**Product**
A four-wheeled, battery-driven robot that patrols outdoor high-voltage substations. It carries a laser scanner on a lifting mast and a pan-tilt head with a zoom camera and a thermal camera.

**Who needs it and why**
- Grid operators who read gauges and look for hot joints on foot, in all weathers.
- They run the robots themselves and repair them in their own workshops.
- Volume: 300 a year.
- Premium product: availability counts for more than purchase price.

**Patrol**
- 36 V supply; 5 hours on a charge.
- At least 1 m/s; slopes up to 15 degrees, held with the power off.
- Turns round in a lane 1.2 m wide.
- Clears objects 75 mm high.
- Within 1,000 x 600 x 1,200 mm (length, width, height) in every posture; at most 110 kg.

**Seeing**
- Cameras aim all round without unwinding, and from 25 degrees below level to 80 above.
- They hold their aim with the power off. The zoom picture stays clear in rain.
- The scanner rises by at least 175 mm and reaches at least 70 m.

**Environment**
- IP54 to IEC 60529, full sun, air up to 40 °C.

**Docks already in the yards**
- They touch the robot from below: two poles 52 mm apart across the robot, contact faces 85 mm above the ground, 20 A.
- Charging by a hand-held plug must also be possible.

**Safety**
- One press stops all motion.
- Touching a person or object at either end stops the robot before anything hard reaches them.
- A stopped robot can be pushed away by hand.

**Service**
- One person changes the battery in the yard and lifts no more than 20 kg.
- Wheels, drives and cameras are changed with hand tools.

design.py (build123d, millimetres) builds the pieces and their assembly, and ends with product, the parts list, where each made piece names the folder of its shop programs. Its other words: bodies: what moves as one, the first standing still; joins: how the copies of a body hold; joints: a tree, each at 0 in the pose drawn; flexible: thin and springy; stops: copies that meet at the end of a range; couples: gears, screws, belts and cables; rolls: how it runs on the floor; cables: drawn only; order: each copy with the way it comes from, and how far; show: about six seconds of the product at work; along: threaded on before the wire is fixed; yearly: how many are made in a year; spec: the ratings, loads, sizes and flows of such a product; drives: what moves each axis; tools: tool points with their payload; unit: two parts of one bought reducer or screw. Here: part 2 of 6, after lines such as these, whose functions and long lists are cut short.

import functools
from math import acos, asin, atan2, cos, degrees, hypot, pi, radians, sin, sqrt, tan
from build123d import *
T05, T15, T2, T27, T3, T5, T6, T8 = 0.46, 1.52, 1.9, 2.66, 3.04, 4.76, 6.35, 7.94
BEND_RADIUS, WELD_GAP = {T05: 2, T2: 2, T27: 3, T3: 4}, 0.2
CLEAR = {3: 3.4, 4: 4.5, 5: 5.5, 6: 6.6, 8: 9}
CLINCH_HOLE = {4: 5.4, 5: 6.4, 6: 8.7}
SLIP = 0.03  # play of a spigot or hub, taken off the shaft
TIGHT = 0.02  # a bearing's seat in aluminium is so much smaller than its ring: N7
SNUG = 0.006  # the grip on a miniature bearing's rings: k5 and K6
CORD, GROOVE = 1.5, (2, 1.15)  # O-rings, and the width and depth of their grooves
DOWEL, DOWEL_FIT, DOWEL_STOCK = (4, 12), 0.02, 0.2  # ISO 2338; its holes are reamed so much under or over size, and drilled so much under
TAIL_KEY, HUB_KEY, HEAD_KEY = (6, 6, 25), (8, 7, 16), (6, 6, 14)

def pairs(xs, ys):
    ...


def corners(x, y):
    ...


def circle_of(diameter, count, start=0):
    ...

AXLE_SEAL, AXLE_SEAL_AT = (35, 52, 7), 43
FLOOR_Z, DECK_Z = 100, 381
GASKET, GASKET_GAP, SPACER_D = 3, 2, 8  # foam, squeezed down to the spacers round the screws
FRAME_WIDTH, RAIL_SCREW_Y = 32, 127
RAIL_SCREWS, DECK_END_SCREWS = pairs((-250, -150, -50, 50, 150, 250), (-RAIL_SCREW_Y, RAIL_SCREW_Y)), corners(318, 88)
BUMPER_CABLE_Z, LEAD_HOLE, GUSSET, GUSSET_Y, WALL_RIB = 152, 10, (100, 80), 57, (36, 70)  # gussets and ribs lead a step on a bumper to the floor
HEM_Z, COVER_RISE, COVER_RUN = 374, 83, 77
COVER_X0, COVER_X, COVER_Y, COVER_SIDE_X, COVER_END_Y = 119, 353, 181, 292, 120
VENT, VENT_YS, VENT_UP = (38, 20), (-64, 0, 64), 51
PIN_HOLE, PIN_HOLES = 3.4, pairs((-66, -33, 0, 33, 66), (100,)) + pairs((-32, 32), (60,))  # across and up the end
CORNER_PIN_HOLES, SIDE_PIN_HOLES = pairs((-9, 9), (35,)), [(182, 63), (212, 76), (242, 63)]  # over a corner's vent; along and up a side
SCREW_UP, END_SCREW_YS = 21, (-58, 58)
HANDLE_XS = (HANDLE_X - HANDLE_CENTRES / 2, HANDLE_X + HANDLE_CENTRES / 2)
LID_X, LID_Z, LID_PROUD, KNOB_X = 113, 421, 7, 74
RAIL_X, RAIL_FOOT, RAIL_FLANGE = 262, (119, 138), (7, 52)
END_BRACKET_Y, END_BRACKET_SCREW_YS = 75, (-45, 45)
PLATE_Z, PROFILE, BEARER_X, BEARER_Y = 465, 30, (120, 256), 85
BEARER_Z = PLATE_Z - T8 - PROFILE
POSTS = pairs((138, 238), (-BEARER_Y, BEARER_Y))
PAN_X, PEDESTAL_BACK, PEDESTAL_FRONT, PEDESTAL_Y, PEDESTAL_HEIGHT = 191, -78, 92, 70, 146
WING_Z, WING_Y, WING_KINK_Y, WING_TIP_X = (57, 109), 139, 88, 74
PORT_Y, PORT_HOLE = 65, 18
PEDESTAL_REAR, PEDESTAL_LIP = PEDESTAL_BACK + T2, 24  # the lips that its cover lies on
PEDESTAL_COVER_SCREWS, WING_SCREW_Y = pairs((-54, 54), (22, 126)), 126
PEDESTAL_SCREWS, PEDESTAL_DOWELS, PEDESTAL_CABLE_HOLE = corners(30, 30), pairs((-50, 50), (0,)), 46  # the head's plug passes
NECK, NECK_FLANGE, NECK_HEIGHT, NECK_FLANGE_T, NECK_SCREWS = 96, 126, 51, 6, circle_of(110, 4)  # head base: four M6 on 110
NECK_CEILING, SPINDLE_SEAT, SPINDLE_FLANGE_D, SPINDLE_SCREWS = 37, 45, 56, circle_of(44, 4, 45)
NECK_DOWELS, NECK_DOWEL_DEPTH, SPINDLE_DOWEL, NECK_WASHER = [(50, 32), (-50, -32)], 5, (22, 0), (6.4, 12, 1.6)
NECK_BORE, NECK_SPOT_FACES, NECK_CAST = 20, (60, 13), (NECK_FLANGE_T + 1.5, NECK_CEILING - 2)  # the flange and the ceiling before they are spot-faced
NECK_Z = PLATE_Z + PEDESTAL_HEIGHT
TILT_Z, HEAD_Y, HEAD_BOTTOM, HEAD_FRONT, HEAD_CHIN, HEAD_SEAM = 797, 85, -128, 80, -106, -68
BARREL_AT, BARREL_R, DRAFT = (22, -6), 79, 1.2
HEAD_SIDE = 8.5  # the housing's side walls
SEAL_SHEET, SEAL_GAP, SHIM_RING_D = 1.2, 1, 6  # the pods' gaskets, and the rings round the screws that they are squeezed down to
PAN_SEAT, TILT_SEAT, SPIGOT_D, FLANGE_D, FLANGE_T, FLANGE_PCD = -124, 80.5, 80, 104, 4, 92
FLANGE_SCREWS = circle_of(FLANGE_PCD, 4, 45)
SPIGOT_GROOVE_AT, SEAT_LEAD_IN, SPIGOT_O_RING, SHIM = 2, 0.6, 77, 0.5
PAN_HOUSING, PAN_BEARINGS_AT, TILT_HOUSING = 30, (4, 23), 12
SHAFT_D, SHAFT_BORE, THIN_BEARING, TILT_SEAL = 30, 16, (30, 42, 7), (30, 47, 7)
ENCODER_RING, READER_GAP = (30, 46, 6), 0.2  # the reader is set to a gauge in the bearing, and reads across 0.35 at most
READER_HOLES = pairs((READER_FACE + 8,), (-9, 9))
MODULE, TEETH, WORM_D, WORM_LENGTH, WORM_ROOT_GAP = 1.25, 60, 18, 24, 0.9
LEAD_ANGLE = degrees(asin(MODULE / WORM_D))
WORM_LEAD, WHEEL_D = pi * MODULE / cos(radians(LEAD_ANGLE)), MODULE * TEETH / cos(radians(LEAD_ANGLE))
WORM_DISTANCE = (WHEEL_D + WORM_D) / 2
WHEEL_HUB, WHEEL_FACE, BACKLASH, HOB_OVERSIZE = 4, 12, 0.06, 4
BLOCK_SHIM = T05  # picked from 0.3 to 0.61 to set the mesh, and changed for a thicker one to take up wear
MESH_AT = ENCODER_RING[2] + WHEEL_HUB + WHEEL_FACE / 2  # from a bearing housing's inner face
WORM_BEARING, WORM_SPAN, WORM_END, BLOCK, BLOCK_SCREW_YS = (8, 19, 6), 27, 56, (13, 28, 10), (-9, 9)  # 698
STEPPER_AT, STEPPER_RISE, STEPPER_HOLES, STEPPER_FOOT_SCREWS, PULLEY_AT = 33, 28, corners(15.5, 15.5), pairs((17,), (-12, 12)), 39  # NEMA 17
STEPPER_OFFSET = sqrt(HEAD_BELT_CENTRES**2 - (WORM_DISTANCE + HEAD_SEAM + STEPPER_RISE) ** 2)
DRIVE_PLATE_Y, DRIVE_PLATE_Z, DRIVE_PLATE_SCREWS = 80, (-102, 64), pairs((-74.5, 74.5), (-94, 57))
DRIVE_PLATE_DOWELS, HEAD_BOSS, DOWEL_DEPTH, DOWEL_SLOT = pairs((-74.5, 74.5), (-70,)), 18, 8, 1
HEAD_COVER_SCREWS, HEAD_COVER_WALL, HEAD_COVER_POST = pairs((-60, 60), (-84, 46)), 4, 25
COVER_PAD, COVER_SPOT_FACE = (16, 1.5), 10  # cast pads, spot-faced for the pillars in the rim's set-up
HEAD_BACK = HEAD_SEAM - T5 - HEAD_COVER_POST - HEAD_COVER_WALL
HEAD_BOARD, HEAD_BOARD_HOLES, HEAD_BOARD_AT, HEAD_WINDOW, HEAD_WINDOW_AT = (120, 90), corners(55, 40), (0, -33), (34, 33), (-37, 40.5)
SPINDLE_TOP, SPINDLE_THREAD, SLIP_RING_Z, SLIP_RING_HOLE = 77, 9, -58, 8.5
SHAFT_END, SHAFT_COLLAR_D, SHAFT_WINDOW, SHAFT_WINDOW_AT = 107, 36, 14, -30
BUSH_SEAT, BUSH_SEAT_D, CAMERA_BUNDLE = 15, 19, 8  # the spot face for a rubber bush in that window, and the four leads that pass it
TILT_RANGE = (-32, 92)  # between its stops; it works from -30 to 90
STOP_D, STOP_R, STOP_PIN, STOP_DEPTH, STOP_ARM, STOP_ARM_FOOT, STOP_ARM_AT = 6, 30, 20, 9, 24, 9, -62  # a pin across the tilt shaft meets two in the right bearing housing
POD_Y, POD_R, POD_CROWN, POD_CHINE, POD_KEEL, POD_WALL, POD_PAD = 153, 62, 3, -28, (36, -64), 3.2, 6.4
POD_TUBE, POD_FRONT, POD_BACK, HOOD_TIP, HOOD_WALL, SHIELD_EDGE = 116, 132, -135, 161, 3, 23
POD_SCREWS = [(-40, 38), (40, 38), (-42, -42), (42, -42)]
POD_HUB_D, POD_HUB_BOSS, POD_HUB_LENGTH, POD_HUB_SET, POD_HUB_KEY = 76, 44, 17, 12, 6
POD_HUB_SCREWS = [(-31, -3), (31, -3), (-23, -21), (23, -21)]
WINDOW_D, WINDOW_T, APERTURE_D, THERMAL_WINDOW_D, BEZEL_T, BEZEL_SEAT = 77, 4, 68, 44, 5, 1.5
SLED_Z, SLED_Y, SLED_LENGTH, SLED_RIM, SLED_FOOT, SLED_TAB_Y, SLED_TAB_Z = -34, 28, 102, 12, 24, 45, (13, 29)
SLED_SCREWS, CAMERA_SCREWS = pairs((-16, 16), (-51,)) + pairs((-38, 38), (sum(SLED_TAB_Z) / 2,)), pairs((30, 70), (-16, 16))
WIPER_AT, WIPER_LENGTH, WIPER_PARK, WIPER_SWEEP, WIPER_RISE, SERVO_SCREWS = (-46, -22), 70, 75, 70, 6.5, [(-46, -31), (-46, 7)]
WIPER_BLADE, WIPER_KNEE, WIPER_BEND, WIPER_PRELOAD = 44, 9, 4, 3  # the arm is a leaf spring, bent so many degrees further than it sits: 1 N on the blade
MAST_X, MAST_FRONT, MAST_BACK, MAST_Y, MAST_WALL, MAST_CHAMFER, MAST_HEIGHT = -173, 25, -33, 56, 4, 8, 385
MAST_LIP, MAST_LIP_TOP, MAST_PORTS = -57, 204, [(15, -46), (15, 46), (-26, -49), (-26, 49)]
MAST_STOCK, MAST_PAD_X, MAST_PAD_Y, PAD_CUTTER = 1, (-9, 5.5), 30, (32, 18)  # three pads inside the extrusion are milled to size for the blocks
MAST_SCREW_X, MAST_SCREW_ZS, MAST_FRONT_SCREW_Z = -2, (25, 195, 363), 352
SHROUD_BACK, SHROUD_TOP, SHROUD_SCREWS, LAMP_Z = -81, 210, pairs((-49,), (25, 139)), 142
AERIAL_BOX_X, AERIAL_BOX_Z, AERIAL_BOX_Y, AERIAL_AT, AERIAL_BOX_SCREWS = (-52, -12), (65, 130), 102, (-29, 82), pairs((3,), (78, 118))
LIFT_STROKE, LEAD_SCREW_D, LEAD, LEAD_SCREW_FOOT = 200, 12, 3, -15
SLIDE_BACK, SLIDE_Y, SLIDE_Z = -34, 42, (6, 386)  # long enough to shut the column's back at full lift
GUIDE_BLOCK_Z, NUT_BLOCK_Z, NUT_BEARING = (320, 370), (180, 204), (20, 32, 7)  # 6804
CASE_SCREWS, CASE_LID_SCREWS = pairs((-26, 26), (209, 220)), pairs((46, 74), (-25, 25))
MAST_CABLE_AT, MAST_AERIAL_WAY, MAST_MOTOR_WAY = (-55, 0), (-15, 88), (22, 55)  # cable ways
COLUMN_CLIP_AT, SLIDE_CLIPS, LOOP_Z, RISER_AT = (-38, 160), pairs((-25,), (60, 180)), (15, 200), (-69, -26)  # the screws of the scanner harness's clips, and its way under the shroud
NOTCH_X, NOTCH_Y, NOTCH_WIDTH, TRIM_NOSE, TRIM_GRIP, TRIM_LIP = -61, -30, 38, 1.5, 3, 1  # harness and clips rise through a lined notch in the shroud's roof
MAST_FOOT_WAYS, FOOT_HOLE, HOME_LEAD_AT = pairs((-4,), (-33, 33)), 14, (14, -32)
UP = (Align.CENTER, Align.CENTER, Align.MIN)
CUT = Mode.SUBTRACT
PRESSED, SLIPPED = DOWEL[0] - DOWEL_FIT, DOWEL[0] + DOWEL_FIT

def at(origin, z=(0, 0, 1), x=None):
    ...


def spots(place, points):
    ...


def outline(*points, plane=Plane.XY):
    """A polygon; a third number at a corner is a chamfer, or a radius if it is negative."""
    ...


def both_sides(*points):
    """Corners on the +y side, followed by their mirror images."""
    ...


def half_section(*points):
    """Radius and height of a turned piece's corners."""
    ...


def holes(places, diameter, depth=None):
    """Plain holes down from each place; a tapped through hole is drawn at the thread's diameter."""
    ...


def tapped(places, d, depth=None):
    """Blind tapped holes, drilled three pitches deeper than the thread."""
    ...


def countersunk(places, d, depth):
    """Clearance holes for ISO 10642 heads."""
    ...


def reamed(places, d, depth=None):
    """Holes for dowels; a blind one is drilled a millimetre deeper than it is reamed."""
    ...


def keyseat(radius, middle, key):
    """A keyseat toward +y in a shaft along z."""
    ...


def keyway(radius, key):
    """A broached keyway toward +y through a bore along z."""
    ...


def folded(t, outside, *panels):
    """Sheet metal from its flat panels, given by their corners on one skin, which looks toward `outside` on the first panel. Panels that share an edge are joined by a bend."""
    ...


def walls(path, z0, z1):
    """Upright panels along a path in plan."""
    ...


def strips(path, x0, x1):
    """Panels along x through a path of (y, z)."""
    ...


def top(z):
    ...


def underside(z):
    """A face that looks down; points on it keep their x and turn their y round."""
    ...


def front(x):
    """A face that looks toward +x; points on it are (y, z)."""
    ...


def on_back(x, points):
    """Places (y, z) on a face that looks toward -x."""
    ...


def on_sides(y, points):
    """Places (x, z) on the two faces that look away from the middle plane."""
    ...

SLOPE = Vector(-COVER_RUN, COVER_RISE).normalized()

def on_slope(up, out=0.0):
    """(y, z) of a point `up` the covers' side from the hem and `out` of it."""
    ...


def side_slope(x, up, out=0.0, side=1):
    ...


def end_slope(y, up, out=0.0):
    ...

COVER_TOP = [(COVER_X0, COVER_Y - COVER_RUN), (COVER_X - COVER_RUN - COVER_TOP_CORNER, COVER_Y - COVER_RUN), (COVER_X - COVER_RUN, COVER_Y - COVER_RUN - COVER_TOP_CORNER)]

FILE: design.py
def make_end_cover():
    hem = [Vector(*p, HEM_Z) for p in both_sides((COVER_X0, COVER_Y), (COVER_SIDE_X, COVER_Y), (COVER_X, COVER_END_Y))]
    crest = [Vector(*p, HEM_Z + COVER_RISE) for p in both_sides(*COVER_TOP)]
    vents = [end_slope(y, VENT_UP) for y in VENT_YS]
    for k in (1, 3):
        low, high = (hem[k] + hem[k + 1]) / 2, (crest[k] + crest[k + 1]) / 2
        across = hem[k] - hem[k + 1]
        vents.append(at(low + (high - low) * (VENT_UP / hypot(COVER_RUN, COVER_RISE)), across.cross(high - low), across))
    with BuildPart() as cover:
        add(folded(T2, (0, 1, 1), *[[hem[k], hem[k + 1], crest[k + 1], crest[k]] for k in range(5)]))
        with BuildSketch(*vents):
            Circle(VENT[0] / 2)
            with Locations((0, VENT[0] / 2 - VENT[1])):
                Rectangle(2 * VENT[0], VENT[0], align=(Align.CENTER, Align.MAX), mode=CUT)
            fillet(vertices().group_by(Axis.Y)[0], 1.5)
        extrude(amount=-T2, mode=CUT)
        holes([side_slope(x, SCREW_UP, 0, side) for x in HANDLE_XS for side in (1, -1)], CLEAR[5], T2)
        holes([end_slope(y, SCREW_UP) for y in END_SCREW_YS], CLEAR[4], T2)
        holes([end_slope(*p) for p in PIN_HOLES] + [vent * Pos(*p) for vent in vents[-2:] for p in CORNER_PIN_HOLES] + [side_slope(*p, 0, side) for p in SIDE_PIN_HOLES for side in (1, -1)], PIN_HOLE, T2)
    return cover.part


def make_lid():
    hem, shoulder = [on_slope((z - HEM_Z + SLOPE.X * LID_PROUD) / SLOPE.Y, LID_PROUD) for z in (HEM_Z, LID_Z)]
    with BuildPart() as lid:
        add(folded(T2, (0, 1, 1), *strips([hem, shoulder, (-shoulder[0], LID_Z), (-hem[0], HEM_Z)], -LID_X, LID_X)))
        holes([side_slope(x, SCREW_UP, LID_PROUD, side) for x, side in corners(KNOB_X, 1)], 7, T2)
    return lid.part


def slope_bracket(half_length):
    """A foot on the deck, a web, and a flange that lies under the covers."""
    path = [(RAIL_FOOT[0], DECK_Z + T3), (RAIL_FOOT[1], DECK_Z + T3), on_slope(RAIL_FLANGE[1], -T2), on_slope(RAIL_FLANGE[0], -T2)]
    return folded(T3, (0, 0, 1), *strips(path, -half_length, half_length))


def make_cover_rail():
    with BuildPart() as rail:
        add(slope_bracket(RAIL_X))
        holes(spots(top(DECK_Z + T3), [p for p in RAIL_SCREWS if p[1] > 0]), CLEAR[5], T3)
        holes([side_slope(side * x, SCREW_UP, -T2) for x in HANDLE_XS for side in (1, -1)], CLINCH_HOLE[5], T3)
        holes([side_slope(x, SCREW_UP, -T2) for x in (-KNOB_X, KNOB_X)], CLINCH_HOLE[6], T3)
    return rail.part


def make_end_bracket():
    with BuildPart() as bracket:
        add(slope_bracket(END_BRACKET_Y))
        holes(spots(top(DECK_Z + T3), pairs(END_BRACKET_SCREW_YS, (RAIL_SCREW_Y,))), CLEAR[4], T3)
        holes([side_slope(x, SCREW_UP, -T2) for x in END_SCREW_YS], CLINCH_HOLE[4], T3)
    return bracket.part


def slotted_profile():
    """30 x 30 framing profile with four 8 mm slots and a core hole for M6."""
    half = PROFILE / 2
    with BuildSketch() as section:
        RectangleRounded(PROFILE, PROFILE, 2)
        with PolarLocations(0, 4):
            add(outline(*both_sides((half + 1, 4.1), (half - 2.2, 4.1), (half - 2.2, 8.2), (half - 4.8, 8.2), (half - 8.6, 4.4))), mode=CUT)
        Circle(2.5, mode=CUT)
    return section.sketch


POST_LENGTH, POST_THREAD = BEARER_Z - DECK_Z, 17


def make_post():
    with BuildPart() as post:
        extrude(slotted_profile(), amount=POST_LENGTH)
        holes([top(POST_LENGTH), underside(0)], 6, POST_THREAD)
    return post.part


def make_bearer():
    with BuildPart() as bearer:
        extrude(Plane.YZ.offset(BEARER_X[0]) * slotted_profile(), amount=BEARER_X[1] - BEARER_X[0])
        holes([(x, 0) for x, y in POSTS if y > 0], CLEAR[6])
    return bearer.part


def top_plate():
    with BuildPart() as plate:
        extrude(outline(*both_sides(*[(*p, -3) for p in COVER_TOP])), amount=T8)
        countersunk(spots(top(T8), POSTS), 6, T8)
    return plate.part


def make_pedestal_plate():
    with BuildPart() as plate:
        add(top_plate())
        holes(spots(Pos(PAN_X, 0), PEDESTAL_SCREWS), 8)
        holes([(PAN_X, 0)], PEDESTAL_CABLE_HOLE)
        reamed(spots(Pos(PAN_X, 0), PEDESTAL_DOWELS), PRESSED)
    return plate.part


def make_mast_plate():
    mast = Rot(0, 0, 180) * Pos(MAST_X, 0)
    with BuildPart() as plate:
        add(top_plate())
        holes(spots(mast, MAST_PORTS), CLEAR[5])
        holes([mast], LEAD_SCREW_D + 4)
        holes(spots(mast, [MAST_CABLE_AT]), 30)
        holes(spots(mast, MAST_FOOT_WAYS), FOOT_HOLE)
    return plate.part


# ---------------------------------------------------------------- Pedestal and neck

WING_FACET = Vector(WING_TIP_X - PEDESTAL_FRONT, WING_Y - WING_KINK_Y).normalized()
PORT_Z = sum(WING_Z) / 2
PORTS = [place for side in (1, -1) for place in (at((PEDESTAL_FRONT, side * PORT_Y, PORT_Z), (1, 0, 0), (0, 0, 1)),
                                                 at(((PEDESTAL_FRONT + WING_TIP_X) / 2, side * (WING_KINK_Y + WING_Y) / 2, PORT_Z), (WING_FACET.Y, -side * WING_FACET.X, 0), (0, 0, 1)))]


def pedestal_side(side):
    with BuildPart() as body:
        add(folded(T3, (0, side, 0), *walls([(PEDESTAL_FRONT - T3, side * PEDESTAL_Y), (PEDESTAL_REAR, side * PEDESTAL_Y), (PEDESTAL_REAR, side * (PEDESTAL_Y - PEDESTAL_LIP))], 0, PEDESTAL_HEIGHT)))
        with BuildSketch(Plane.XZ):  # open toward the wing
            with Locations((PEDESTAL_FRONT, PORT_Z)):
                RectangleRounded(140, 36, 5)
        extrude(amount=PEDESTAL_Y, both=True, mode=CUT)
        holes(on_back(PEDESTAL_REAR, PEDESTAL_COVER_SCREWS), CLINCH_HOLE[4], T3)
    return body.part


def make_pedestal_left_side():
    return pedestal_side(1)


def make_pedestal_right_side():
    return pedestal_side(-1)


def make_pedestal_front():
    half = [(PEDESTAL_Y, 0), (PEDESTAL_Y, WING_Z[0]), (WING_KINK_Y, WING_Z[0]), (WING_KINK_Y, WING_Z[1]), (PEDESTAL_Y, WING_Z[1]), (PEDESTAL_Y, PEDESTAL_HEIGHT)]
    cross = [(PEDESTAL_FRONT, y, z) for y, z in half] + [(PEDESTAL_FRONT, -y, z) for y, z in reversed(half)]
    with BuildPart() as face:
        add(folded(T3, (1, 0, 0), cross, *[walls([(PEDESTAL_FRONT, side * WING_KINK_Y), (WING_TIP_X, side * WING_Y)], *WING_Z)[0] for side in (1, -1)]))
        holes(PORTS, PORT_HOLE, T3)
    return face.part


def make_wing():
    half, behind, seam = (WING_Z[1] - WING_Z[0]) / 2, T3 / WING_FACET.Y + 0.1, T2 + WELD_GAP

    def lid(y, z):
        tip = WING_TIP_X - behind - (WING_Y - y) * WING_FACET.X / WING_FACET.Y
        return [(*p, z) for p in ((PEDESTAL_REAR, y), (tip, y), (PEDESTAL_FRONT - behind, WING_KINK_Y), (PEDESTAL_FRONT - behind, PEDESTAL_Y), (PEDESTAL_REAR, PEDESTAL_Y))]

    with BuildPart() as wing:
        add(folded(T2, (0, 1, 0), *walls([(PEDESTAL_REAR, WING_Y), (WING_TIP_X - behind, WING_Y)], -half, half), lid(WING_Y, -half), *walls([(PEDESTAL_REAR, WING_Y), (PEDESTAL_REAR, PEDESTAL_Y)], seam - half, half), lid(WING_Y - seam, half)))
        holes(on_back(PEDESTAL_REAR, [(WING_SCREW_Y, 0)]), CLINCH_HOLE[4], T2)
    return wing.part


WING_SCREWS = pairs((WING_SCREW_Y, -WING_SCREW_Y), (PORT_Z,))


def make_pedestal_cover():
    half = [(PEDESTAL_Y, 0.5, -1), (PEDESTAL_Y, WING_Z[0], -1), (WING_Y, WING_Z[0], -4), (WING_Y, WING_Z[1], -4), (PEDESTAL_Y, WING_Z[1], -1), (PEDESTAL_Y, PEDESTAL_HEIGHT, -1)]
    with BuildPart() as cover:
        extrude(outline(*half, *[(-y, z, r) for y, z, r in reversed(half)]), amount=T2)
        holes(PEDESTAL_COVER_SCREWS + WING_SCREWS, CLEAR[4])
    return cover.part


def pedestal_inside():
    """With a tongue between the sides' lips."""
    tongue = PEDESTAL_Y - PEDESTAL_LIP - WELD_GAP
    return outline(*both_sides((PEDESTAL_FRONT - T3, PEDESTAL_Y - T3, -1), (PEDESTAL_REAR + T3, PEDESTAL_Y - T3, -BEND_RADIUS[T3] - 0.5), (PEDESTAL_REAR + T3, tongue), (PEDESTAL_REAR, tongue)))


def make_pedestal_base():
    with BuildPart() as base:
        extrude(pedestal_inside(), amount=T6)
        holes(PEDESTAL_SCREWS, CLEAR[8])
        holes([(0, 0)], PEDESTAL_CABLE_HOLE)
        reamed(PEDESTAL_DOWELS, SLIPPED)
    return base.part


def make_pedestal_roof():
    with BuildPart() as roof:
        extrude(pedestal_inside(), amount=T8)
        with BuildSketch():
            RectangleRounded(82, 82, 8)
        extrude(amount=T8, mode=CUT)
        holes(NECK_SCREWS, 6)
        reamed(NECK_DOWELS, PRESSED)
    return roof.part


def drafted_square(side, radius, z0, z1, draft):
    """A block with round corners that narrows from z0 to z1."""
    less = abs(z1 - z0) * tan(radians(draft))
    return Solid.make_loft([(top(z) * outline(*both_sides(*[(way * (side / 2 - d), side / 2 - d, d - radius) for way in (1, -1)]))).outer_wire() for z, d in ((z0, 0), (z1, less))], ruled=True)


def neck_solid(stock=0.0):
    """The neck's outside as poured, with `stock` on the faces that are machined."""
    with BuildPart() as neck:
        add(drafted_square(NECK_FLANGE, 14, -stock, NECK_CAST[0], 2))
        add(drafted_square(NECK, 12, NECK_CAST[0], NECK_HEIGHT + stock, 2))
        fillet(neck.faces().filter_by_position(Axis.Z, NECK_CAST[0] - 0.1, NECK_CAST[0] + 0.1)[0].inner_wires()[0].edges(), 2.5)
        with PolarLocations(0, 4):  # a rib on each side of every screw
            for y in (-13, 13):
                base, tip = outline(*both_sides((NECK / 2 - 3, 3), (NECK_FLANGE / 2 - 2, 2.6))), outline(*both_sides((NECK / 2 - 3, 2), (NECK / 2 - 1.5, 2)))
                add(Solid.make_loft([(Pos(0, y, NECK_CAST[0]) * base).wire(), (Pos(0, y, 32) * tip).wire()], ruled=True))
    return neck.part


def neck_casting(stock=0.0):
    with BuildPart() as neck:
        add(neck_solid(stock))
        add(drafted_square(NECK - 13, 7, -stock, NECK_CAST[1], 2), mode=CUT)
        fillet(neck.edges().filter_by_position(Axis.Z, NECK_CAST[1] - 0.1, NECK_CAST[1] + 0.1), 3)
    return neck.part


def make_neck():
    with BuildPart() as neck:
        add(neck_casting())
        holes([top(NECK_HEIGHT)], SPINDLE_FLANGE_D, NECK_HEIGHT - SPINDLE_SEAT)
        holes([top(NECK_CEILING)], NECK_SPOT_FACES[0], 5)
        holes([(0, 0)], NECK_BORE)
        holes(SPINDLE_SCREWS, CLEAR[5])
        holes(spots(top(NECK_FLANGE_T + 5), NECK_SCREWS), NECK_SPOT_FACES[1], 5)
        holes(spots(top(NECK_FLANGE_T), NECK_SCREWS), CLEAR[6], NECK_FLANGE_T)
        reamed([at((*p, 0), (0, 0, -1)) for p in NECK_DOWELS], SLIPPED, NECK_DOWEL_DEPTH)
        reamed([SPINDLE_DOWEL], PRESSED)
    return neck.part


# ---------------------------------------------------------------- Head

HEAD_TOP = BARREL_AT[1] + BARREL_R + (BARREL_AT[0] - HEAD_SEAM) * tan(radians(DRAFT))


def head_plan(half_width, root, way):
    """The head seen from above: it narrows away from the parting at `root`."""
    return outline(*both_sides((root, half_width), (root + way * 200, half_width - 200 * tan(radians(DRAFT)))), plane=Plane.XY.offset(-150))


def head_solid(side, floor, wall, edge, root):
    """The housing's outside, or with walls its room."""
    radius, slope, (cx, cz) = BARREL_R - wall, tan(radians(DRAFT)), BARREL_AT
    face, grown = HEAD_FRONT - wall, (HEAD_SEAM - root) * slope
    crown = (cx + radius * sin(radians(DRAFT)), cz + radius * cos(radians(DRAFT)))
    crease = (face, cz - sqrt(radius**2 - (face - cx) ** 2))
    with BuildPart() as solid:
        with BuildSketch(Plane.XZ) as profile:
            with BuildLine():
                Polyline(crown, (root, crown[1] + (crown[0] - root) * slope), (root, HEAD_BOTTOM + floor - grown), (face - 22, HEAD_BOTTOM + floor + (face - 22 - HEAD_SEAM) * slope), (face, HEAD_CHIN + floor / 2), crease)
                ThreePointArc(crease, (cx + radius, cz), crown)
            make_face()
            fillet(profile.vertices().filter_by_position(Axis.X, face - 23, face + 1), edge + 2)
        extrude(amount=HEAD_Y + 5, both=True)
        extrude(head_plan(HEAD_Y - side + grown, root, 1), amount=300, mode=Mode.INTERSECT)
        fillet([e for f in solid.faces().filter_by(GeomType.PLANE) if abs(f.normal_at().Y) > 0.9 for e in f.edges() if e.center().X > root + 1], edge)
    return solid.part


@functools.cache
def head_casting(stock=0.0):
    """The housing as poured, with `stock` on its rim."""
    root = HEAD_SEAM - stock
    with BuildPart() as housing:
        add(head_solid(0, 0, 0, 4, root))
        add(head_solid(HEAD_SIDE, 9, 6, 3, root), mode=CUT)
        with Locations(*spots(front(root), [*DRIVE_PLATE_SCREWS, *DRIVE_PLATE_DOWELS])):  # the drive plate's bosses are short, so that the wall behind them stays even
            Cone(5.8, 6.2, HEAD_BOSS + stock, align=UP)
        add(head_solid(0, 0, 0, 4, root), mode=Mode.INTERSECT)
    return housing.part


FLANGE_FACE_D = FLANGE_D + 2
PAN_FLANGE = top(PAN_SEAT)  # a bearing housing's z points into the head
TILT_FLANGES = [at((0, side * TILT_SEAT, 0), (0, -side, 0), (1, 0, 0)) for side in (1, -1)]

# The camera leads' clip stands on the right wall, where the tilt shaft's window points in the middle of its range; the flange covers its hole
CLIP_X, CLIP_Z = circle_of(FLANGE_PCD, 1, 90 + sum(TILT_RANGE) / 2)[0]
HEAD_PILLAR = at((CLIP_X, HEAD_SIDE - HEAD_Y + (CLIP_X + 3 - HEAD_SEAM) * tan(radians(DRAFT)), CLIP_Z), (0, 1, 0), (0, 0, -1))


def make_head_housing():
    with BuildPart() as housing:
        add(head_casting())
        for flange in (PAN_FLANGE, *TILT_FLANGES):
            holes([flange], FLANGE_FACE_D, 6)
            holes([flange * underside(0)], SPIGOT_D, 14)
            with Locations(flange):  # lead-in for the O-ring
                Cone(SPIGOT_D / 2 + SEAT_LEAD_IN, SPIGOT_D / 2, SEAT_LEAD_IN, align=UP, mode=CUT)
            holes(spots(flange * underside(0), FLANGE_SCREWS), 4, 12)
        holes([HEAD_PILLAR * top(1)], 4, HEAD_SIDE)
        tapped(on_back(HEAD_SEAM, DRIVE_PLATE_SCREWS), 4)
        reamed(on_back(HEAD_SEAM, DRIVE_PLATE_DOWELS), PRESSED, DOWEL_DEPTH)
    return housing.part


def head_cover_solid(wall, edge, root):
    slope, back = tan(radians(DRAFT)), HEAD_BACK + wall
    grown = (root - HEAD_SEAM + GASKET_GAP) * slope
    high, low = HEAD_TOP - wall + grown, HEAD_BOTTOM + wall - grown
    with BuildPart() as solid:
        extrude(outline((root, low), (root, high), (back, high - (root - back) * slope, wall - 18), (back, -101 + wall / 2, wall - 12), (-78 + wall / 2, low + (root + 78) * slope, wall - 12), plane=Plane.XZ), amount=HEAD_Y + 5, both=True)
        extrude(head_plan(HEAD_Y - wall + grown, root, -1), amount=300, mode=Mode.INTERSECT)
        fillet([e for f in solid.faces().filter_by(GeomType.PLANE) if abs(f.normal_at().Y) > 0.9 for e in f.edges() if e.center().X < root - 1], edge)
    return solid.part


COVER_SEATS = spots(front(HEAD_BACK + HEAD_COVER_WALL), HEAD_COVER_SCREWS)


def head_cover_casting(stock=0.0):
    root = HEAD_SEAM - GASKET_GAP + stock
    with BuildPart() as cover:
        add(head_cover_solid(0, 4, root))
        add(head_cover_solid(HEAD_COVER_WALL, 2, root), mode=CUT)
        with Locations(*COVER_SEATS):
            Cone(COVER_PAD[0] / 2 + 1, COVER_PAD[0] / 2, COVER_PAD[1], align=UP)
    return cover.part


def make_head_cover():
    """Its seam is straight, so that the casting parts on a plane"""
    with BuildPart() as cover:
        add(head_cover_casting())
        holes([seat * top(COVER_PAD[1]) for seat in COVER_SEATS], COVER_SPOT_FACE, COVER_PAD[1])
        countersunk(on_back(HEAD_BACK, HEAD_COVER_SCREWS), 4, HEAD_COVER_WALL + 1)
    return cover.part


def make_head_gasket():
    with BuildPart() as gasket:
        with BuildSketch():
            with Locations((0, (HEAD_TOP + HEAD_BOTTOM) / 2)):
                RectangleRounded(2 * HEAD_Y, HEAD_TOP - HEAD_BOTTOM, 4)
                RectangleRounded(2 * HEAD_Y - 9, HEAD_TOP - HEAD_BOTTOM - 12, 3, mode=CUT)
        extrude(amount=GASKET)
    return gasket.part


def bearing_housing(length, bore, grooved):
    spigot, floor, far = (SPIGOT_D - SLIP) / 2, SPIGOT_D / 2 - GROOVE[1], SPIGOT_GROOVE_AT + GROOVE[0]
    groove = [(spigot, SPIGOT_GROOVE_AT), (floor, SPIGOT_GROOVE_AT), (floor, far), (spigot, far)] * grooved
    with BuildPart() as housing:
        revolve(half_section((FLANGE_D / 2, -FLANGE_T, 0.5), (FLANGE_D / 2, 0), (spigot, 0), *groove, (spigot, length, 1), *bore), Axis.Z)
        countersunk(spots(underside(-FLANGE_T), FLANGE_SCREWS), 4, FLANGE_T)
        tapped(spots(top(length), READER_HOLES), 3)
    return housing.part


def make_pan_bearing_housing(grooved=True):
    seat, seal, (lower, upper) = (THIN_BEARING[1] - TIGHT) / 2, AXLE_SEAL[1] / 2, PAN_BEARINGS_AT
    shoulder = lower + THIN_BEARING[2]
    return bearing_housing(PAN_HOUSING, [(seat, PAN_HOUSING, 0.5), (seat, upper), (seat - 1.8, upper), (seat - 1.8, shoulder), (seat, shoulder), (seat, lower - 1, 0.5), (seal, lower - 1), (seal, -FLANGE_T, 0.5)], grooved)


STOP_REACH = degrees(asin(STOP_D / STOP_R))
TILT_STOPS = [Rot(0, 0, -90 - angle) * Pos(STOP_R, 0, TILT_HOUSING) for angle in (TILT_RANGE[0] - STOP_REACH, TILT_RANGE[1] + STOP_REACH)]


def make_tilt_bearing_housing(grooved=True):
    seat, seal, shoulder = (THIN_BEARING[1] - TIGHT) / 2, TILT_SEAL[1] / 2, TILT_HOUSING - THIN_BEARING[2]
    with BuildPart() as housing:
        add(bearing_housing(TILT_HOUSING, [(seat, TILT_HOUSING, 0.5), (seat, shoulder), (seat - 1.8, shoulder), (seat - 1.8, TILT_SEAL[2] - FLANGE_T), (seal, TILT_SEAL[2] - FLANGE_T), (seal, -FLANGE_T, 0.5)], grooved))
        reamed(TILT_STOPS, STOP_D - DOWEL_FIT, STOP_DEPTH)
    return housing.part


SPINDLE_Z = NECK_Z + SPINDLE_SEAT
SPINDLE_SHOULDER = TILT_Z + PAN_SEAT + PAN_BEARINGS_AT[0] - SPINDLE_Z
WHEEL_KEY_AT = ENCODER_RING[2] + 7.5  # from a bearing housing's inner face
SPINDLE_KEY_AT = TILT_Z + PAN_SEAT + PAN_HOUSING + WHEEL_KEY_AT - SPINDLE_Z


def make_pan_spindle():
    r, flange, track = (SHAFT_D - SLIP / 2) / 2, (SPINDLE_FLANGE_D - SLIP) / 2, AXLE_SEAL[0] / 2
    with BuildPart() as spindle:
        revolve(half_section((SHAFT_BORE / 2, 0, 1), (flange, 0, 1), (flange, 8, 0.5), (track, 8, -0.8), (track, SPINDLE_SHOULDER, 1), (r, SPINDLE_SHOULDER), (r, SPINDLE_TOP, 1), (SHAFT_BORE / 2, SPINDLE_TOP, 0.5)), Axis.Z)
        keyseat(SHAFT_D / 2, SPINDLE_KEY_AT, HEAD_KEY)
        holes(spots(top(8), SPINDLE_SCREWS), 5, 8)
        reamed([SPINDLE_DOWEL], SLIPPED)
    return spindle.part


TILT_FACE = TILT_SEAT - TILT_HOUSING
POD_SIDE = POD_Y - POD_R
SHAFT_SHOULDER = TILT_FACE - MESH_AT - WHEEL_FACE / 2 - SHIM
SHAFT_KEYS = [TILT_FACE - WHEEL_KEY_AT, POD_SIDE + POD_HUB_KEY, -POD_SIDE - POD_HUB_KEY]


def make_tilt_shaft():
    r, collar = (SHAFT_D - SLIP / 2) / 2, SHAFT_COLLAR_D / 2
    with BuildPart() as shaft:
        revolve(half_section((SHAFT_BORE / 2, -SHAFT_END, 1), (r, -SHAFT_END, 1), (r, -TILT_FACE), (collar, -TILT_FACE, 1), (collar, SHAFT_SHOULDER, 0.5), (r, SHAFT_SHOULDER), (r, SHAFT_END, 1), (SHAFT_BORE / 2, SHAFT_END, 1)), Axis.Z)
        for middle in SHAFT_KEYS:
            keyseat(SHAFT_D / 2, middle, HEAD_KEY)
        holes([at((0, collar, SHAFT_WINDOW_AT), (0, 1, 0))], SHAFT_WINDOW, collar)  # the camera leads enter here
        holes([at((0, collar, SHAFT_WINDOW_AT), (0, 1, 0))], BUSH_SEAT_D, collar - BUSH_SEAT)
        holes([at((0, collar, STOP_ARM_AT), (0, 1, 0))], STOP_D - DOWEL_FIT, collar)
    return shaft.part


def make_worm_wheel():
    """Its rim is throated, and each gap wraps round the worm, so that the flanks touch along a line."""
    pitch, tip, root, outside = WHEEL_D / 2, WHEEL_D / 2 + MODULE, WHEEL_D / 2 - 1.25 * MODULE, WHEEL_D / 2 + 1.5 * MODULE
    pressure, high, middle = atan2(tan(radians(20)), cos(radians(LEAD_ANGLE))), WHEEL_HUB + WHEEL_FACE, WHEEL_HUB + WHEEL_FACE / 2

    def flank(radius):
        angle = acos(pitch * cos(pressure) / radius)
        half_gap = pi / TEETH / 2 + BACKLASH / WHEEL_D + (tan(angle) - angle) - (tan(pressure) - pressure)
        return radius * cos(half_gap), radius * sin(half_gap)

    side = [flank(radius) for radius in (root, pitch, tip + 0.5)]
    with BuildSketch() as gap:
        with BuildLine():
            ThreePointArc(*side)
            ThreePointArc(*[(x, -y) for x, y in side])
            for x, y in side[::2]:
                Line((x, y), (x, -y))
        make_face()
    hob = Axis((WORM_DISTANCE + HOB_OVERSIZE, 0, 0), (0, 1, 0))
    cutter = top(middle) * Rot(-LEAD_ANGLE, 0, 0) * Solid.revolve(gap.sketch.face().rotate(hob, -45), 90, hob)
    with BuildPart() as wheel:
        revolve(half_section((SHAFT_D / 2, 0, 0.5), (23, 0, 0.5), (23, WHEEL_HUB), (outside, WHEEL_HUB), (outside, high), (SHAFT_D / 2, high, 0.5)), Axis.Z)
        with Locations(top(middle)):
            Torus(WORM_DISTANCE, WORM_DISTANCE - tip, mode=CUT)
        with PolarLocations(0, TEETH, start_angle=180 / TEETH):
            add(cutter, mode=CUT)
        keyway(SHAFT_D / 2, HEAD_KEY)
    return wheel.part


WORM_TIP, WORM_ROOT = WORM_D / 2 + MODULE, WORM_D / 2 - 1.25 * MODULE
WORM_JOURNALS = (WORM_BEARING[0] + SNUG, WORM_BEARING[0] - SNUG)  # under the bearings, and under the pulley
WORM_TAIL, WORM_FLAT = -WORM_SPAN - WORM_BEARING[2] - 1, (0.5, 8)


def make_worm_blank(grinding_stock=0):
    journal, end = (d / 2 + grinding_stock for d in WORM_JOURNALS)
    shank, half, seat_end = 5.5, WORM_LENGTH / 2, WORM_SPAN + WORM_BEARING[2]
    with BuildPart() as blank:
        revolve(half_section((0, WORM_TAIL), (journal, WORM_TAIL, 0.5), (journal, -WORM_SPAN), (shank, -WORM_SPAN), (shank, -half, -0.8), (WORM_TIP, -half, 2), (WORM_TIP, half, 2), (shank, half, -0.8), (shank, WORM_SPAN),
                             (journal, WORM_SPAN), (journal, seat_end), (end, seat_end + 2), (end, WORM_END, 0.5), (0, WORM_END)).rotate(Axis.Z, 100), Axis.Z)
    return blank.part

def make_worm():
    journal, flare = WORM_BEARING[0] / 2, (WORM_TIP + 0.3 - WORM_ROOT) * tan(radians(20))
    groove = half_section((WORM_ROOT, -WORM_ROOT_GAP / 2), (WORM_TIP + 0.3, -WORM_ROOT_GAP / 2 - flare), (WORM_TIP + 0.3, WORM_ROOT_GAP / 2 + flare), (WORM_ROOT, WORM_ROOT_GAP / 2))
    turn = Solid.sweep(groove, Wire([Edge.make_helix(WORM_LEAD, WORM_LEAD, WORM_D / 2)]), is_frenet=True)
    with BuildPart() as worm:
        add(make_worm_blank())
        for k in range(-4, 4):
            add(top(k * WORM_LEAD) * turn, mode=CUT)
        with Locations((journal - WORM_FLAT[0], 0, PULLEY_AT)):  # flat for the pulley's set screw
            Box(2, 2 * journal, WORM_FLAT[1], align=(Align.MIN, Align.CENTER, Align.MIN), mode=CUT)
    return worm.part


BLOCK_BASE, BLOCK_BORE = HEAD_SEAM + WORM_DISTANCE + BLOCK_SHIM, 15


def make_worm_block():
    crown, width, thick = BLOCK
    with BuildPart() as block:
        extrude(outline(*both_sides((BLOCK_BASE, width / 2), (crown, width / 2, -8))), amount=thick)
        holes([underside(0)], WORM_BEARING[1] - SNUG, WORM_BEARING[2])
        holes([(0, 0)], BLOCK_BORE)
        tapped(on_back(BLOCK_BASE, pairs(BLOCK_SCREW_YS, (thick / 2,))), 4)
        reamed(on_back(BLOCK_BASE, [(0, thick / 2)]), PRESSED, DOWEL_DEPTH)
    return block.part


def make_block_shim():
    with BuildPart() as shim:
        with BuildSketch():
            RectangleRounded(*BLOCK[1:], 1)
        extrude(amount=BLOCK_SHIM)
        holes(pairs((0, *BLOCK_SCREW_YS), (0,)), CLEAR[4])
    return shim.part


STEPPER_NUTS = spots(front(T27 - STEPPER_RISE), [(y, z) for z, y in STEPPER_FOOT_SCREWS])


def make_stepper_bracket():
    """About the motor's axis, with the motor's face on z = 0."""
    with BuildPart() as bracket:
        add(folded(T27, (0, 0, -1), [(*p, 0) for p in both_sides((-STEPPER_RISE, 22), (22, 22))], *walls([(-STEPPER_RISE, -22), (-STEPPER_RISE, 22)], 0, 25)))
        holes([(0, 0)], 22.3)
        holes(STEPPER_HOLES, CLEAR[3])
        holes(STEPPER_NUTS, CLINCH_HOLE[4], T27)
    return bracket.part


# Each worm drive lies about its wheel's middle, z away from the wheel's hub; the worm lies behind, its pulley toward `way` along y.
MESHES = [(PAN_FLANGE * top(PAN_HOUSING + MESH_AT), -1), (TILT_FLANGES[0] * top(TILT_HOUSING + MESH_AT), 1)]
WORM_AXES = [mesh * at((-WORM_DISTANCE, 0, 0), (0, way, 0), (1, 0, 0)) for mesh, way in MESHES]
WORM_BLOCKS = [axis * end for axis in WORM_AXES for end in (top(WORM_SPAN), underside(-WORM_SPAN))]
STEPPERS = [mesh * at((HEAD_SEAM + STEPPER_RISE, way * STEPPER_AT, STEPPER_OFFSET), (0, way, 0), (1, 0, 0)) for mesh, way in MESHES]
BLOCK_SCREWS = [tuple((block * Pos(0, y, BLOCK[2] / 2)).position)[1:] for block in WORM_BLOCKS for y in BLOCK_SCREW_YS]
BRACKET_SCREWS = [tuple((stepper * Pos(0, y, z)).position)[1:] for stepper in STEPPERS for z, y in STEPPER_FOOT_SCREWS]
HEAD_BOARD_POSTS = [(HEAD_BOARD_AT[0] + y, HEAD_BOARD_AT[1] + z) for y, z in HEAD_BOARD_HOLES]
BLOCK_DOWELS = [tuple((block * top(BLOCK[2] / 2)).position)[1:] for block in WORM_BLOCKS]
DOWEL_SLOTS = [(DRIVE_PLATE_DOWELS[1], 0), (BLOCK_DOWELS[1], 0), (BLOCK_DOWELS[3], 90)]  # of two dowels, the second stands in a slot that points at the first
ROUND_DOWELS = [DRIVE_PLATE_DOWELS[0], *BLOCK_DOWELS[::2]]


def drive_plate_blank():
    with BuildPart() as plate:
        with BuildSketch():
            with Locations((0, sum(DRIVE_PLATE_Z) / 2)):
                RectangleRounded(2 * DRIVE_PLATE_Y, DRIVE_PLATE_Z[1] - DRIVE_PLATE_Z[0], 4)
            with Locations(HEAD_WINDOW_AT):  # the head board's leads pass here
                RectangleRounded(*HEAD_WINDOW, 6, mode=CUT)
            for k, point in enumerate(BRACKET_SCREWS):  # slots to tighten the belts
                with Locations(point):
                    SlotOverall(CLEAR[4] + 3, CLEAR[4], rotation=90 if k < 2 else 0, mode=CUT)
        extrude(amount=T5)
        holes([(0, SLIP_RING_Z)], SLIP_RING_HOLE)
    return plate.part


def make_drive_plate():
    with BuildPart() as plate:
        add(drive_plate_blank())
        with BuildSketch():
            for point, angle in DOWEL_SLOTS:
                with Locations(point):
                    SlotCenterToCenter(DOWEL_SLOT, SLIPPED, rotation=angle)
        extrude(amount=T5, mode=CUT)
        reamed(ROUND_DOWELS, SLIPPED)
        holes(DRIVE_PLATE_SCREWS + BLOCK_SCREWS, CLEAR[4])
        holes(HEAD_COVER_SCREWS, 4)
        holes(HEAD_BOARD_POSTS, 3)
    return plate.part


# ---------------------------------------------------------------- Pods


def pod_section(grow=0.0, lip=0.0):
    """Round above, with a chine and a flat keel below, which `lip` lowers; x across, y up."""
    radius, keel_x, keel_y = POD_R + grow, POD_KEEL[0], POD_KEEL[1] - lip
    lean = atan2(POD_R - keel_x, POD_CHINE - keel_y)
    chine, keel = (radius, POD_CHINE - grow * tan(lean / 2)), (keel_x + grow * tan(pi / 4 - lean / 2), keel_y - grow)
    with BuildSketch() as section:
        with BuildLine():
            Polyline((radius, POD_CROWN), chine, keel, (-keel[0], keel[1]), (-radius, chine[1]), (-radius, POD_CROWN))
            ThreePointArc((-radius, POD_CROWN), (0, POD_CROWN + radius), (radius, POD_CROWN))
        make_face()
        fillet(section.vertices().filter_by_position(Axis.Y, -100, POD_CROWN - 1), 5 + grow)
    return section.sketch.face()


def pod_tube_section():
    with BuildSketch() as room:
        add(pod_section(-POD_WALL))
        with Locations(*[(side * POD_R, -10) for side in (1, -1)]):  # thick sides for the hub's screws
            RectangleRounded(2 * POD_PAD, 44, 3, mode=CUT)
        with Locations(*POD_SCREWS):
            Circle(5, mode=CUT)
        for x, y in POD_SCREWS:  # the screw ports grow out of the wall
            way = Vector(x, y - POD_CROWN).normalized() if y > 0 else Vector(x / abs(x) * (POD_CHINE - POD_KEEL[1]), POD_KEEL[0] - POD_R).normalized()
            with Locations(Pos(x, y) * Rot(0, 0, degrees(atan2(way.Y, way.X)))):
                Rectangle(10, 10, align=(Align.MIN, Align.CENTER), mode=CUT)
    with BuildSketch() as section:
        add(pod_section())
        add(room.sketch, mode=CUT)
        with Locations(*POD_SCREWS):
            Circle(1.65, mode=CUT)
    return section.sketch


POD_HUB = at((0, -POD_R, 0), (0, 1, 0), (-1, 0, 0))  # on the left pod; z points into it
POD_THREAD, POD_SEAT_DEPTH = 14, 14


def make_pod_tube():
    with BuildPart() as tube:
        extrude(Plane.YZ * pod_tube_section(), amount=POD_TUBE, both=True)
        holes(spots(front(POD_TUBE), POD_SCREWS) + on_back(-POD_TUBE, POD_SCREWS), 4, POD_THREAD)
        holes([at((0, -POD_R, 0), (0, -1, 0))], POD_HUB_BOSS, POD_SEAT_DEPTH)
        holes([at((x, -POD_R, z), (0, -1, 0)) for x, z in POD_HUB_SCREWS], 4, POD_PAD + 1)
    return tube.part


SHIELD_ANGLE = 2 * degrees(acos((SHIELD_EDGE - POD_CROWN) / POD_R))


def make_sun_shield():
    with BuildPart() as shield:
        with BuildSketch(Plane.YZ):
            with BuildLine():
                start = 90 - SHIELD_ANGLE / 2
                inner, outer = CenterArc((0, 0), POD_R, start, SHIELD_ANGLE), CenterArc((0, 0), POD_R + T15, start, SHIELD_ANGLE)
                Line(inner @ 0, outer @ 0)
                Line(inner @ 1, outer @ 1)
            make_face()
        extrude(amount=POD_TUBE, both=True)
    return shield.part


def make_pod_gasket():
    with BuildPart() as gasket:
        with BuildSketch():
            add(pod_section(0.5))
            add(pod_section(-4), mode=CUT)
            with Locations(*POD_SCREWS):
                Circle(7.5)
            add(pod_section(0.5), mode=Mode.INTERSECT)
        extrude(amount=SEAL_SHEET)
        holes(POD_SCREWS, SHIM_RING_D)
    return gasket.part


FRONT_T, BACK_T = POD_FRONT - POD_TUBE - SEAL_GAP, -POD_BACK - POD_TUBE - SEAL_GAP
BACK_BLEND, BACK_LIP, BACK_ROOM, WINDOW_SEAT_D = 5, 4, (90, BACK_T - 4), WINDOW_D + 0.4
WIPER_SHAFT_D, WIPER_HOLE, WIPER_SEAL_D = 6, 6.2, 8.5
HOOD, HOOD_ROOT = HOOD_TIP - POD_FRONT + 1, 3  # the hood's height before it is slanted, and at the chine
HOOD_SLANT = degrees(atan2(HOOD_TIP - POD_FRONT - HOOD_ROOT, POD_CROWN + POD_R + T15 - POD_CHINE))


def pod_front():
    """Its back lies on z = 0, and y is up."""
    inner = POD_R + T15 - HOOD_WALL
    with BuildPart() as cap:
        extrude(pod_section(T15), amount=FRONT_T + HOOD)
        with BuildSketch(Plane.XY.offset(FRONT_T)):
            with Locations((0, POD_CROWN)):
                Circle(inner)
                Rectangle(2 * inner, 100, align=(Align.CENTER, Align.MAX))
            with Locations((0, POD_CHINE + 2)):
                Rectangle(200, 100, align=(Align.CENTER, Align.MAX))
        extrude(amount=50, mode=CUT)
        with Locations(Pos(0, POD_CHINE, FRONT_T + HOOD_ROOT) * Rot(HOOD_SLANT, 0, 0)):
            with Locations((0, 60, 0)):
                Box(200, 124, 50, align=UP, mode=CUT)
        holes([top(FRONT_T)], WINDOW_SEAT_D, WINDOW_T)
        holes([(0, 0)], APERTURE_D)
        countersunk(spots(top(FRONT_T), POD_SCREWS), 4, FRONT_T)
        tapped([at((x, y, 0), (0, 0, -1)) for x, y in SLED_SCREWS], 4)
    return cap.part


def make_thermal_front():
    return pod_front()


def make_camera_front():
    with BuildPart() as cap:
        add(pod_front())
        holes([top(FRONT_T) * Pos(*WIPER_AT)], WIPER_HOLE, FRONT_T)
        holes([at((*WIPER_AT, 0), (0, 0, -1))], WIPER_SEAL_D, GROOVE[0])
        tapped([at((x, y, 0), (0, 0, -1)) for x, y in SERVO_SCREWS], 3)
    return cap.part


def make_pod_back():
    with BuildPart() as cap:
        extrude(pod_section(T15, BACK_LIP), amount=BACK_T)
        fillet(cap.edges().group_by(Axis.Z)[-1], BACK_BLEND)
        holes([underside(0)], *BACK_ROOM)
        countersunk(spots(top(BACK_T), POD_SCREWS), 4, BACK_T)
    return cap.part


def make_pod_hub():
    r, boss = SHAFT_D / 2, (POD_HUB_BOSS - 2 * SLIP) / 2
    with BuildPart() as hub:
        revolve(half_section((r, -FLANGE_T, 0.5), (POD_HUB_D / 2, -FLANGE_T, 0.5), (POD_HUB_D / 2, 0), (boss, 0), (boss, POD_HUB_LENGTH, 1), (r, POD_HUB_LENGTH, 0.5)), Axis.Z)
        keyway(r, HEAD_KEY)
        countersunk([at((x, y, -FLANGE_T), (0, 0, -1)) for x, y in POD_HUB_SCREWS], 4, FLANGE_T)
        holes([at((side * boss, 0, POD_HUB_SET), (side, 0, 0)) for side in (1, -1)], 5, boss)
    return hub.part


def make_camera_sled():
    """A channel whose sides rise to the pod's front as gussets; a foot below and a tab on each side are screwed to it. With a camera it rings at three times the 53 Hz of the tyres' tread."""
    face, (low, high), foot = POD_TUBE + SEAL_GAP, SLED_TAB_Z, SLED_Y - BEND_RADIUS[T2]
    tail = face - SLED_LENGTH
    gusset = [(tail, SLED_Z), (face, SLED_Z), (face, high), (face - SLED_FOOT, high), (tail, SLED_Z + SLED_RIM)]
    sides = [panel for side in (1, -1) for panel in ([(x, side * SLED_Y, z) for x, z in gusset], *walls([(face, side * SLED_Y), (face, side * SLED_TAB_Y)], low, high))]
    with BuildPart() as sled:
        add(folded(T2, (0, 0, 1), [(*p, SLED_Z) for p in both_sides((face, SLED_Y), (tail, SLED_Y))], *walls([(face, -foot), (face, foot)], SLED_Z - SLED_FOOT, SLED_Z), *sides))
        holes(spots(top(SLED_Z), CAMERA_SCREWS), CLEAR[3], T2)
        holes(spots(front(face), SLED_SCREWS), CLEAR[4], T2)
    return sled.part


def make_thermal_bezel():
    r, window = WINDOW_D / 2, THERMAL_WINDOW_D / 2
    with BuildPart() as bezel:
        revolve(half_section((window - 2, 0), (r, 0), (r, BEZEL_T, 0.5), (window + 0.1, BEZEL_T, 1), (window + 0.1, BEZEL_SEAT), (window - 2, BEZEL_SEAT)), Axis.Z)
    return bezel.part


WIPER_SADDLE = WIPER_LENGTH - 3 - WIPER_BLADE / 2


def under_the_arm(x):
    return (WIPER_KNEE - x) * tan(radians(WIPER_BEND))


def make_wiper_arm():
    eye, width, end = 5.5, 5, WIPER_SADDLE + 4
    root, leaf = [(*p, 0) for p in both_sides((-eye - 1, eye + 1), (WIPER_KNEE, eye + 1))], [(x, y, under_the_arm(x)) for x, y in both_sides((WIPER_KNEE, eye + 1), (end + 1, eye + 1))]
    with BuildPart() as arm:
        add(folded(T05, (0, 0, -1), root, leaf))
        with BuildSketch():
            Circle(eye)
            with Locations((end / 2, 0)):
                SlotOverall(end, width)
            fillet(vertices().filter_by_position(Axis.X, 4, 6), 3)
        extrude(amount=WIPER_RISE, both=True, mode=Mode.INTERSECT)
        with BuildSketch():  # a D hole for the shaft's flat
            Circle(2.6)
            with Locations((2.1, 0)):
                Rectangle(2, 6, align=(Align.MIN, Align.CENTER), mode=CUT)
        extrude(amount=T05, mode=CUT)
    return arm.part


# ---------------------------------------------------------------- Mast

MAST_INNER_Y, MAST_INNER_X = MAST_Y - MAST_WALL, MAST_FRONT - MAST_WALL
MAST_THREAD = 16


def mast_section(stock=MAST_STOCK):
    lip = MAST_Y - T2
    with BuildSketch() as section:
        add(outline(*both_sides((MAST_FRONT, MAST_Y, MAST_CHAMFER), (MAST_BACK, MAST_Y), (MAST_BACK, lip), (MAST_LIP, lip), (MAST_LIP, lip - MAST_WALL))))
        (front_x, front_y), (back_x, back_y) = MAST_PORTS[1], MAST_PORTS[3]
        add(outline(*both_sides((MAST_INNER_X, front_y - 5.5, -1), (front_x - 5.5, front_y - 5.5, -5), (front_x - 5.5, MAST_INNER_Y, -1), (back_x + 5.5, MAST_INNER_Y, -1), (back_x + 5.5, back_y - 5.5, -5),
                                (back_x - 5.5, back_y - 5.5, -5), (back_x - 5.5, lip - MAST_WALL, -1), (MAST_LIP - 1, lip - MAST_WALL))), mode=CUT)
        with Locations(*MAST_PORTS):
            Circle(2.1, mode=CUT)
        if stock:
            add(outline(*both_sides((MAST_INNER_X, MAST_PAD_Y + stock), (MAST_INNER_X - stock, MAST_PAD_Y))))
            for side in (1, -1):
                wall, pad = side * MAST_INNER_Y, side * (MAST_INNER_Y - stock)
                add(outline((MAST_PAD_X[0] - stock, wall), (MAST_PAD_X[0], pad), (MAST_PAD_X[1], pad), (MAST_PAD_X[1] + stock, wall)))
    return section.sketch


BELT_WINDOW, BELT_WINDOW_Z, AERIAL_LEAD_HOLE = (40, 9), 218.5, 8.5
COLUMN_CLIP_SCREW = on_sides(MAST_Y - T2, [COLUMN_CLIP_AT])[0]


def make_mast_column():
    with BuildPart() as column:
        extrude(mast_section(), amount=MAST_HEIGHT)
        with Locations((MAST_BACK, 0, MAST_LIP_TOP)):  # the lips for the rear cover end under the scanner
            Box(40, 3 * MAST_Y, MAST_HEIGHT, align=(Align.MAX, Align.CENTER, Align.MIN), mode=CUT)
        with Locations((MAST_INNER_X, 0, NUT_BLOCK_Z[0])):  # the nut block stops on the front pad's shoulder
            Box(2 * MAST_STOCK, 2 * (MAST_PAD_Y + MAST_STOCK), MAST_HEIGHT, align=(Align.MAX, Align.CENTER, Align.MIN), mode=CUT)
        with BuildSketch(front(MAST_SCREW_X)):
            with Locations(*[(side * (MAST_INNER_Y - PAD_CUTTER[0] / 2), NUT_BLOCK_Z[0] + MAST_HEIGHT / 2) for side in (1, -1)]):
                SlotCenterToCenter(MAST_HEIGHT, PAD_CUTTER[0], rotation=90)
        extrude(amount=PAD_CUTTER[1] / 2, both=True, mode=CUT)
        with BuildSketch(front(MAST_FRONT) * Pos(0, BELT_WINDOW_Z)):
            RectangleRounded(*BELT_WINDOW, 4)
        extrude(amount=-MAST_WALL, mode=CUT)
        holes(spots(underside(0), MAST_PORTS), 5, MAST_THREAD)
        holes(on_sides(MAST_Y, pairs((MAST_SCREW_X,), MAST_SCREW_ZS)), CLEAR[4], MAST_WALL + MAST_STOCK)
        holes(on_sides(MAST_Y, SHROUD_SCREWS + AERIAL_BOX_SCREWS), 4, T2 + MAST_WALL)
        holes(on_sides(MAST_Y, [MAST_AERIAL_WAY]), AERIAL_LEAD_HOLE, MAST_WALL)
        countersunk([COLUMN_CLIP_SCREW], 4, MAST_WALL)
        holes(spots(front(MAST_FRONT), [(0, MAST_FRONT_SCREW_Z), *CASE_SCREWS]), CLEAR[4], MAST_WALL)
        holes(spots(front(MAST_FRONT), [MAST_MOTOR_WAY]), LEAD_HOLE, MAST_WALL + MAST_STOCK)
    return column.part


SHROUD_ROOF_END = SLIDE_BACK - 5


def shroud_notch(grow=0.0):
    half = NOTCH_WIDTH / 2 + grow
    return Pos(0, NOTCH_Y, SHROUD_TOP) * outline(*both_sides((SHROUD_ROOF_END, half), (NOTCH_X - grow, half, -10 - grow)))
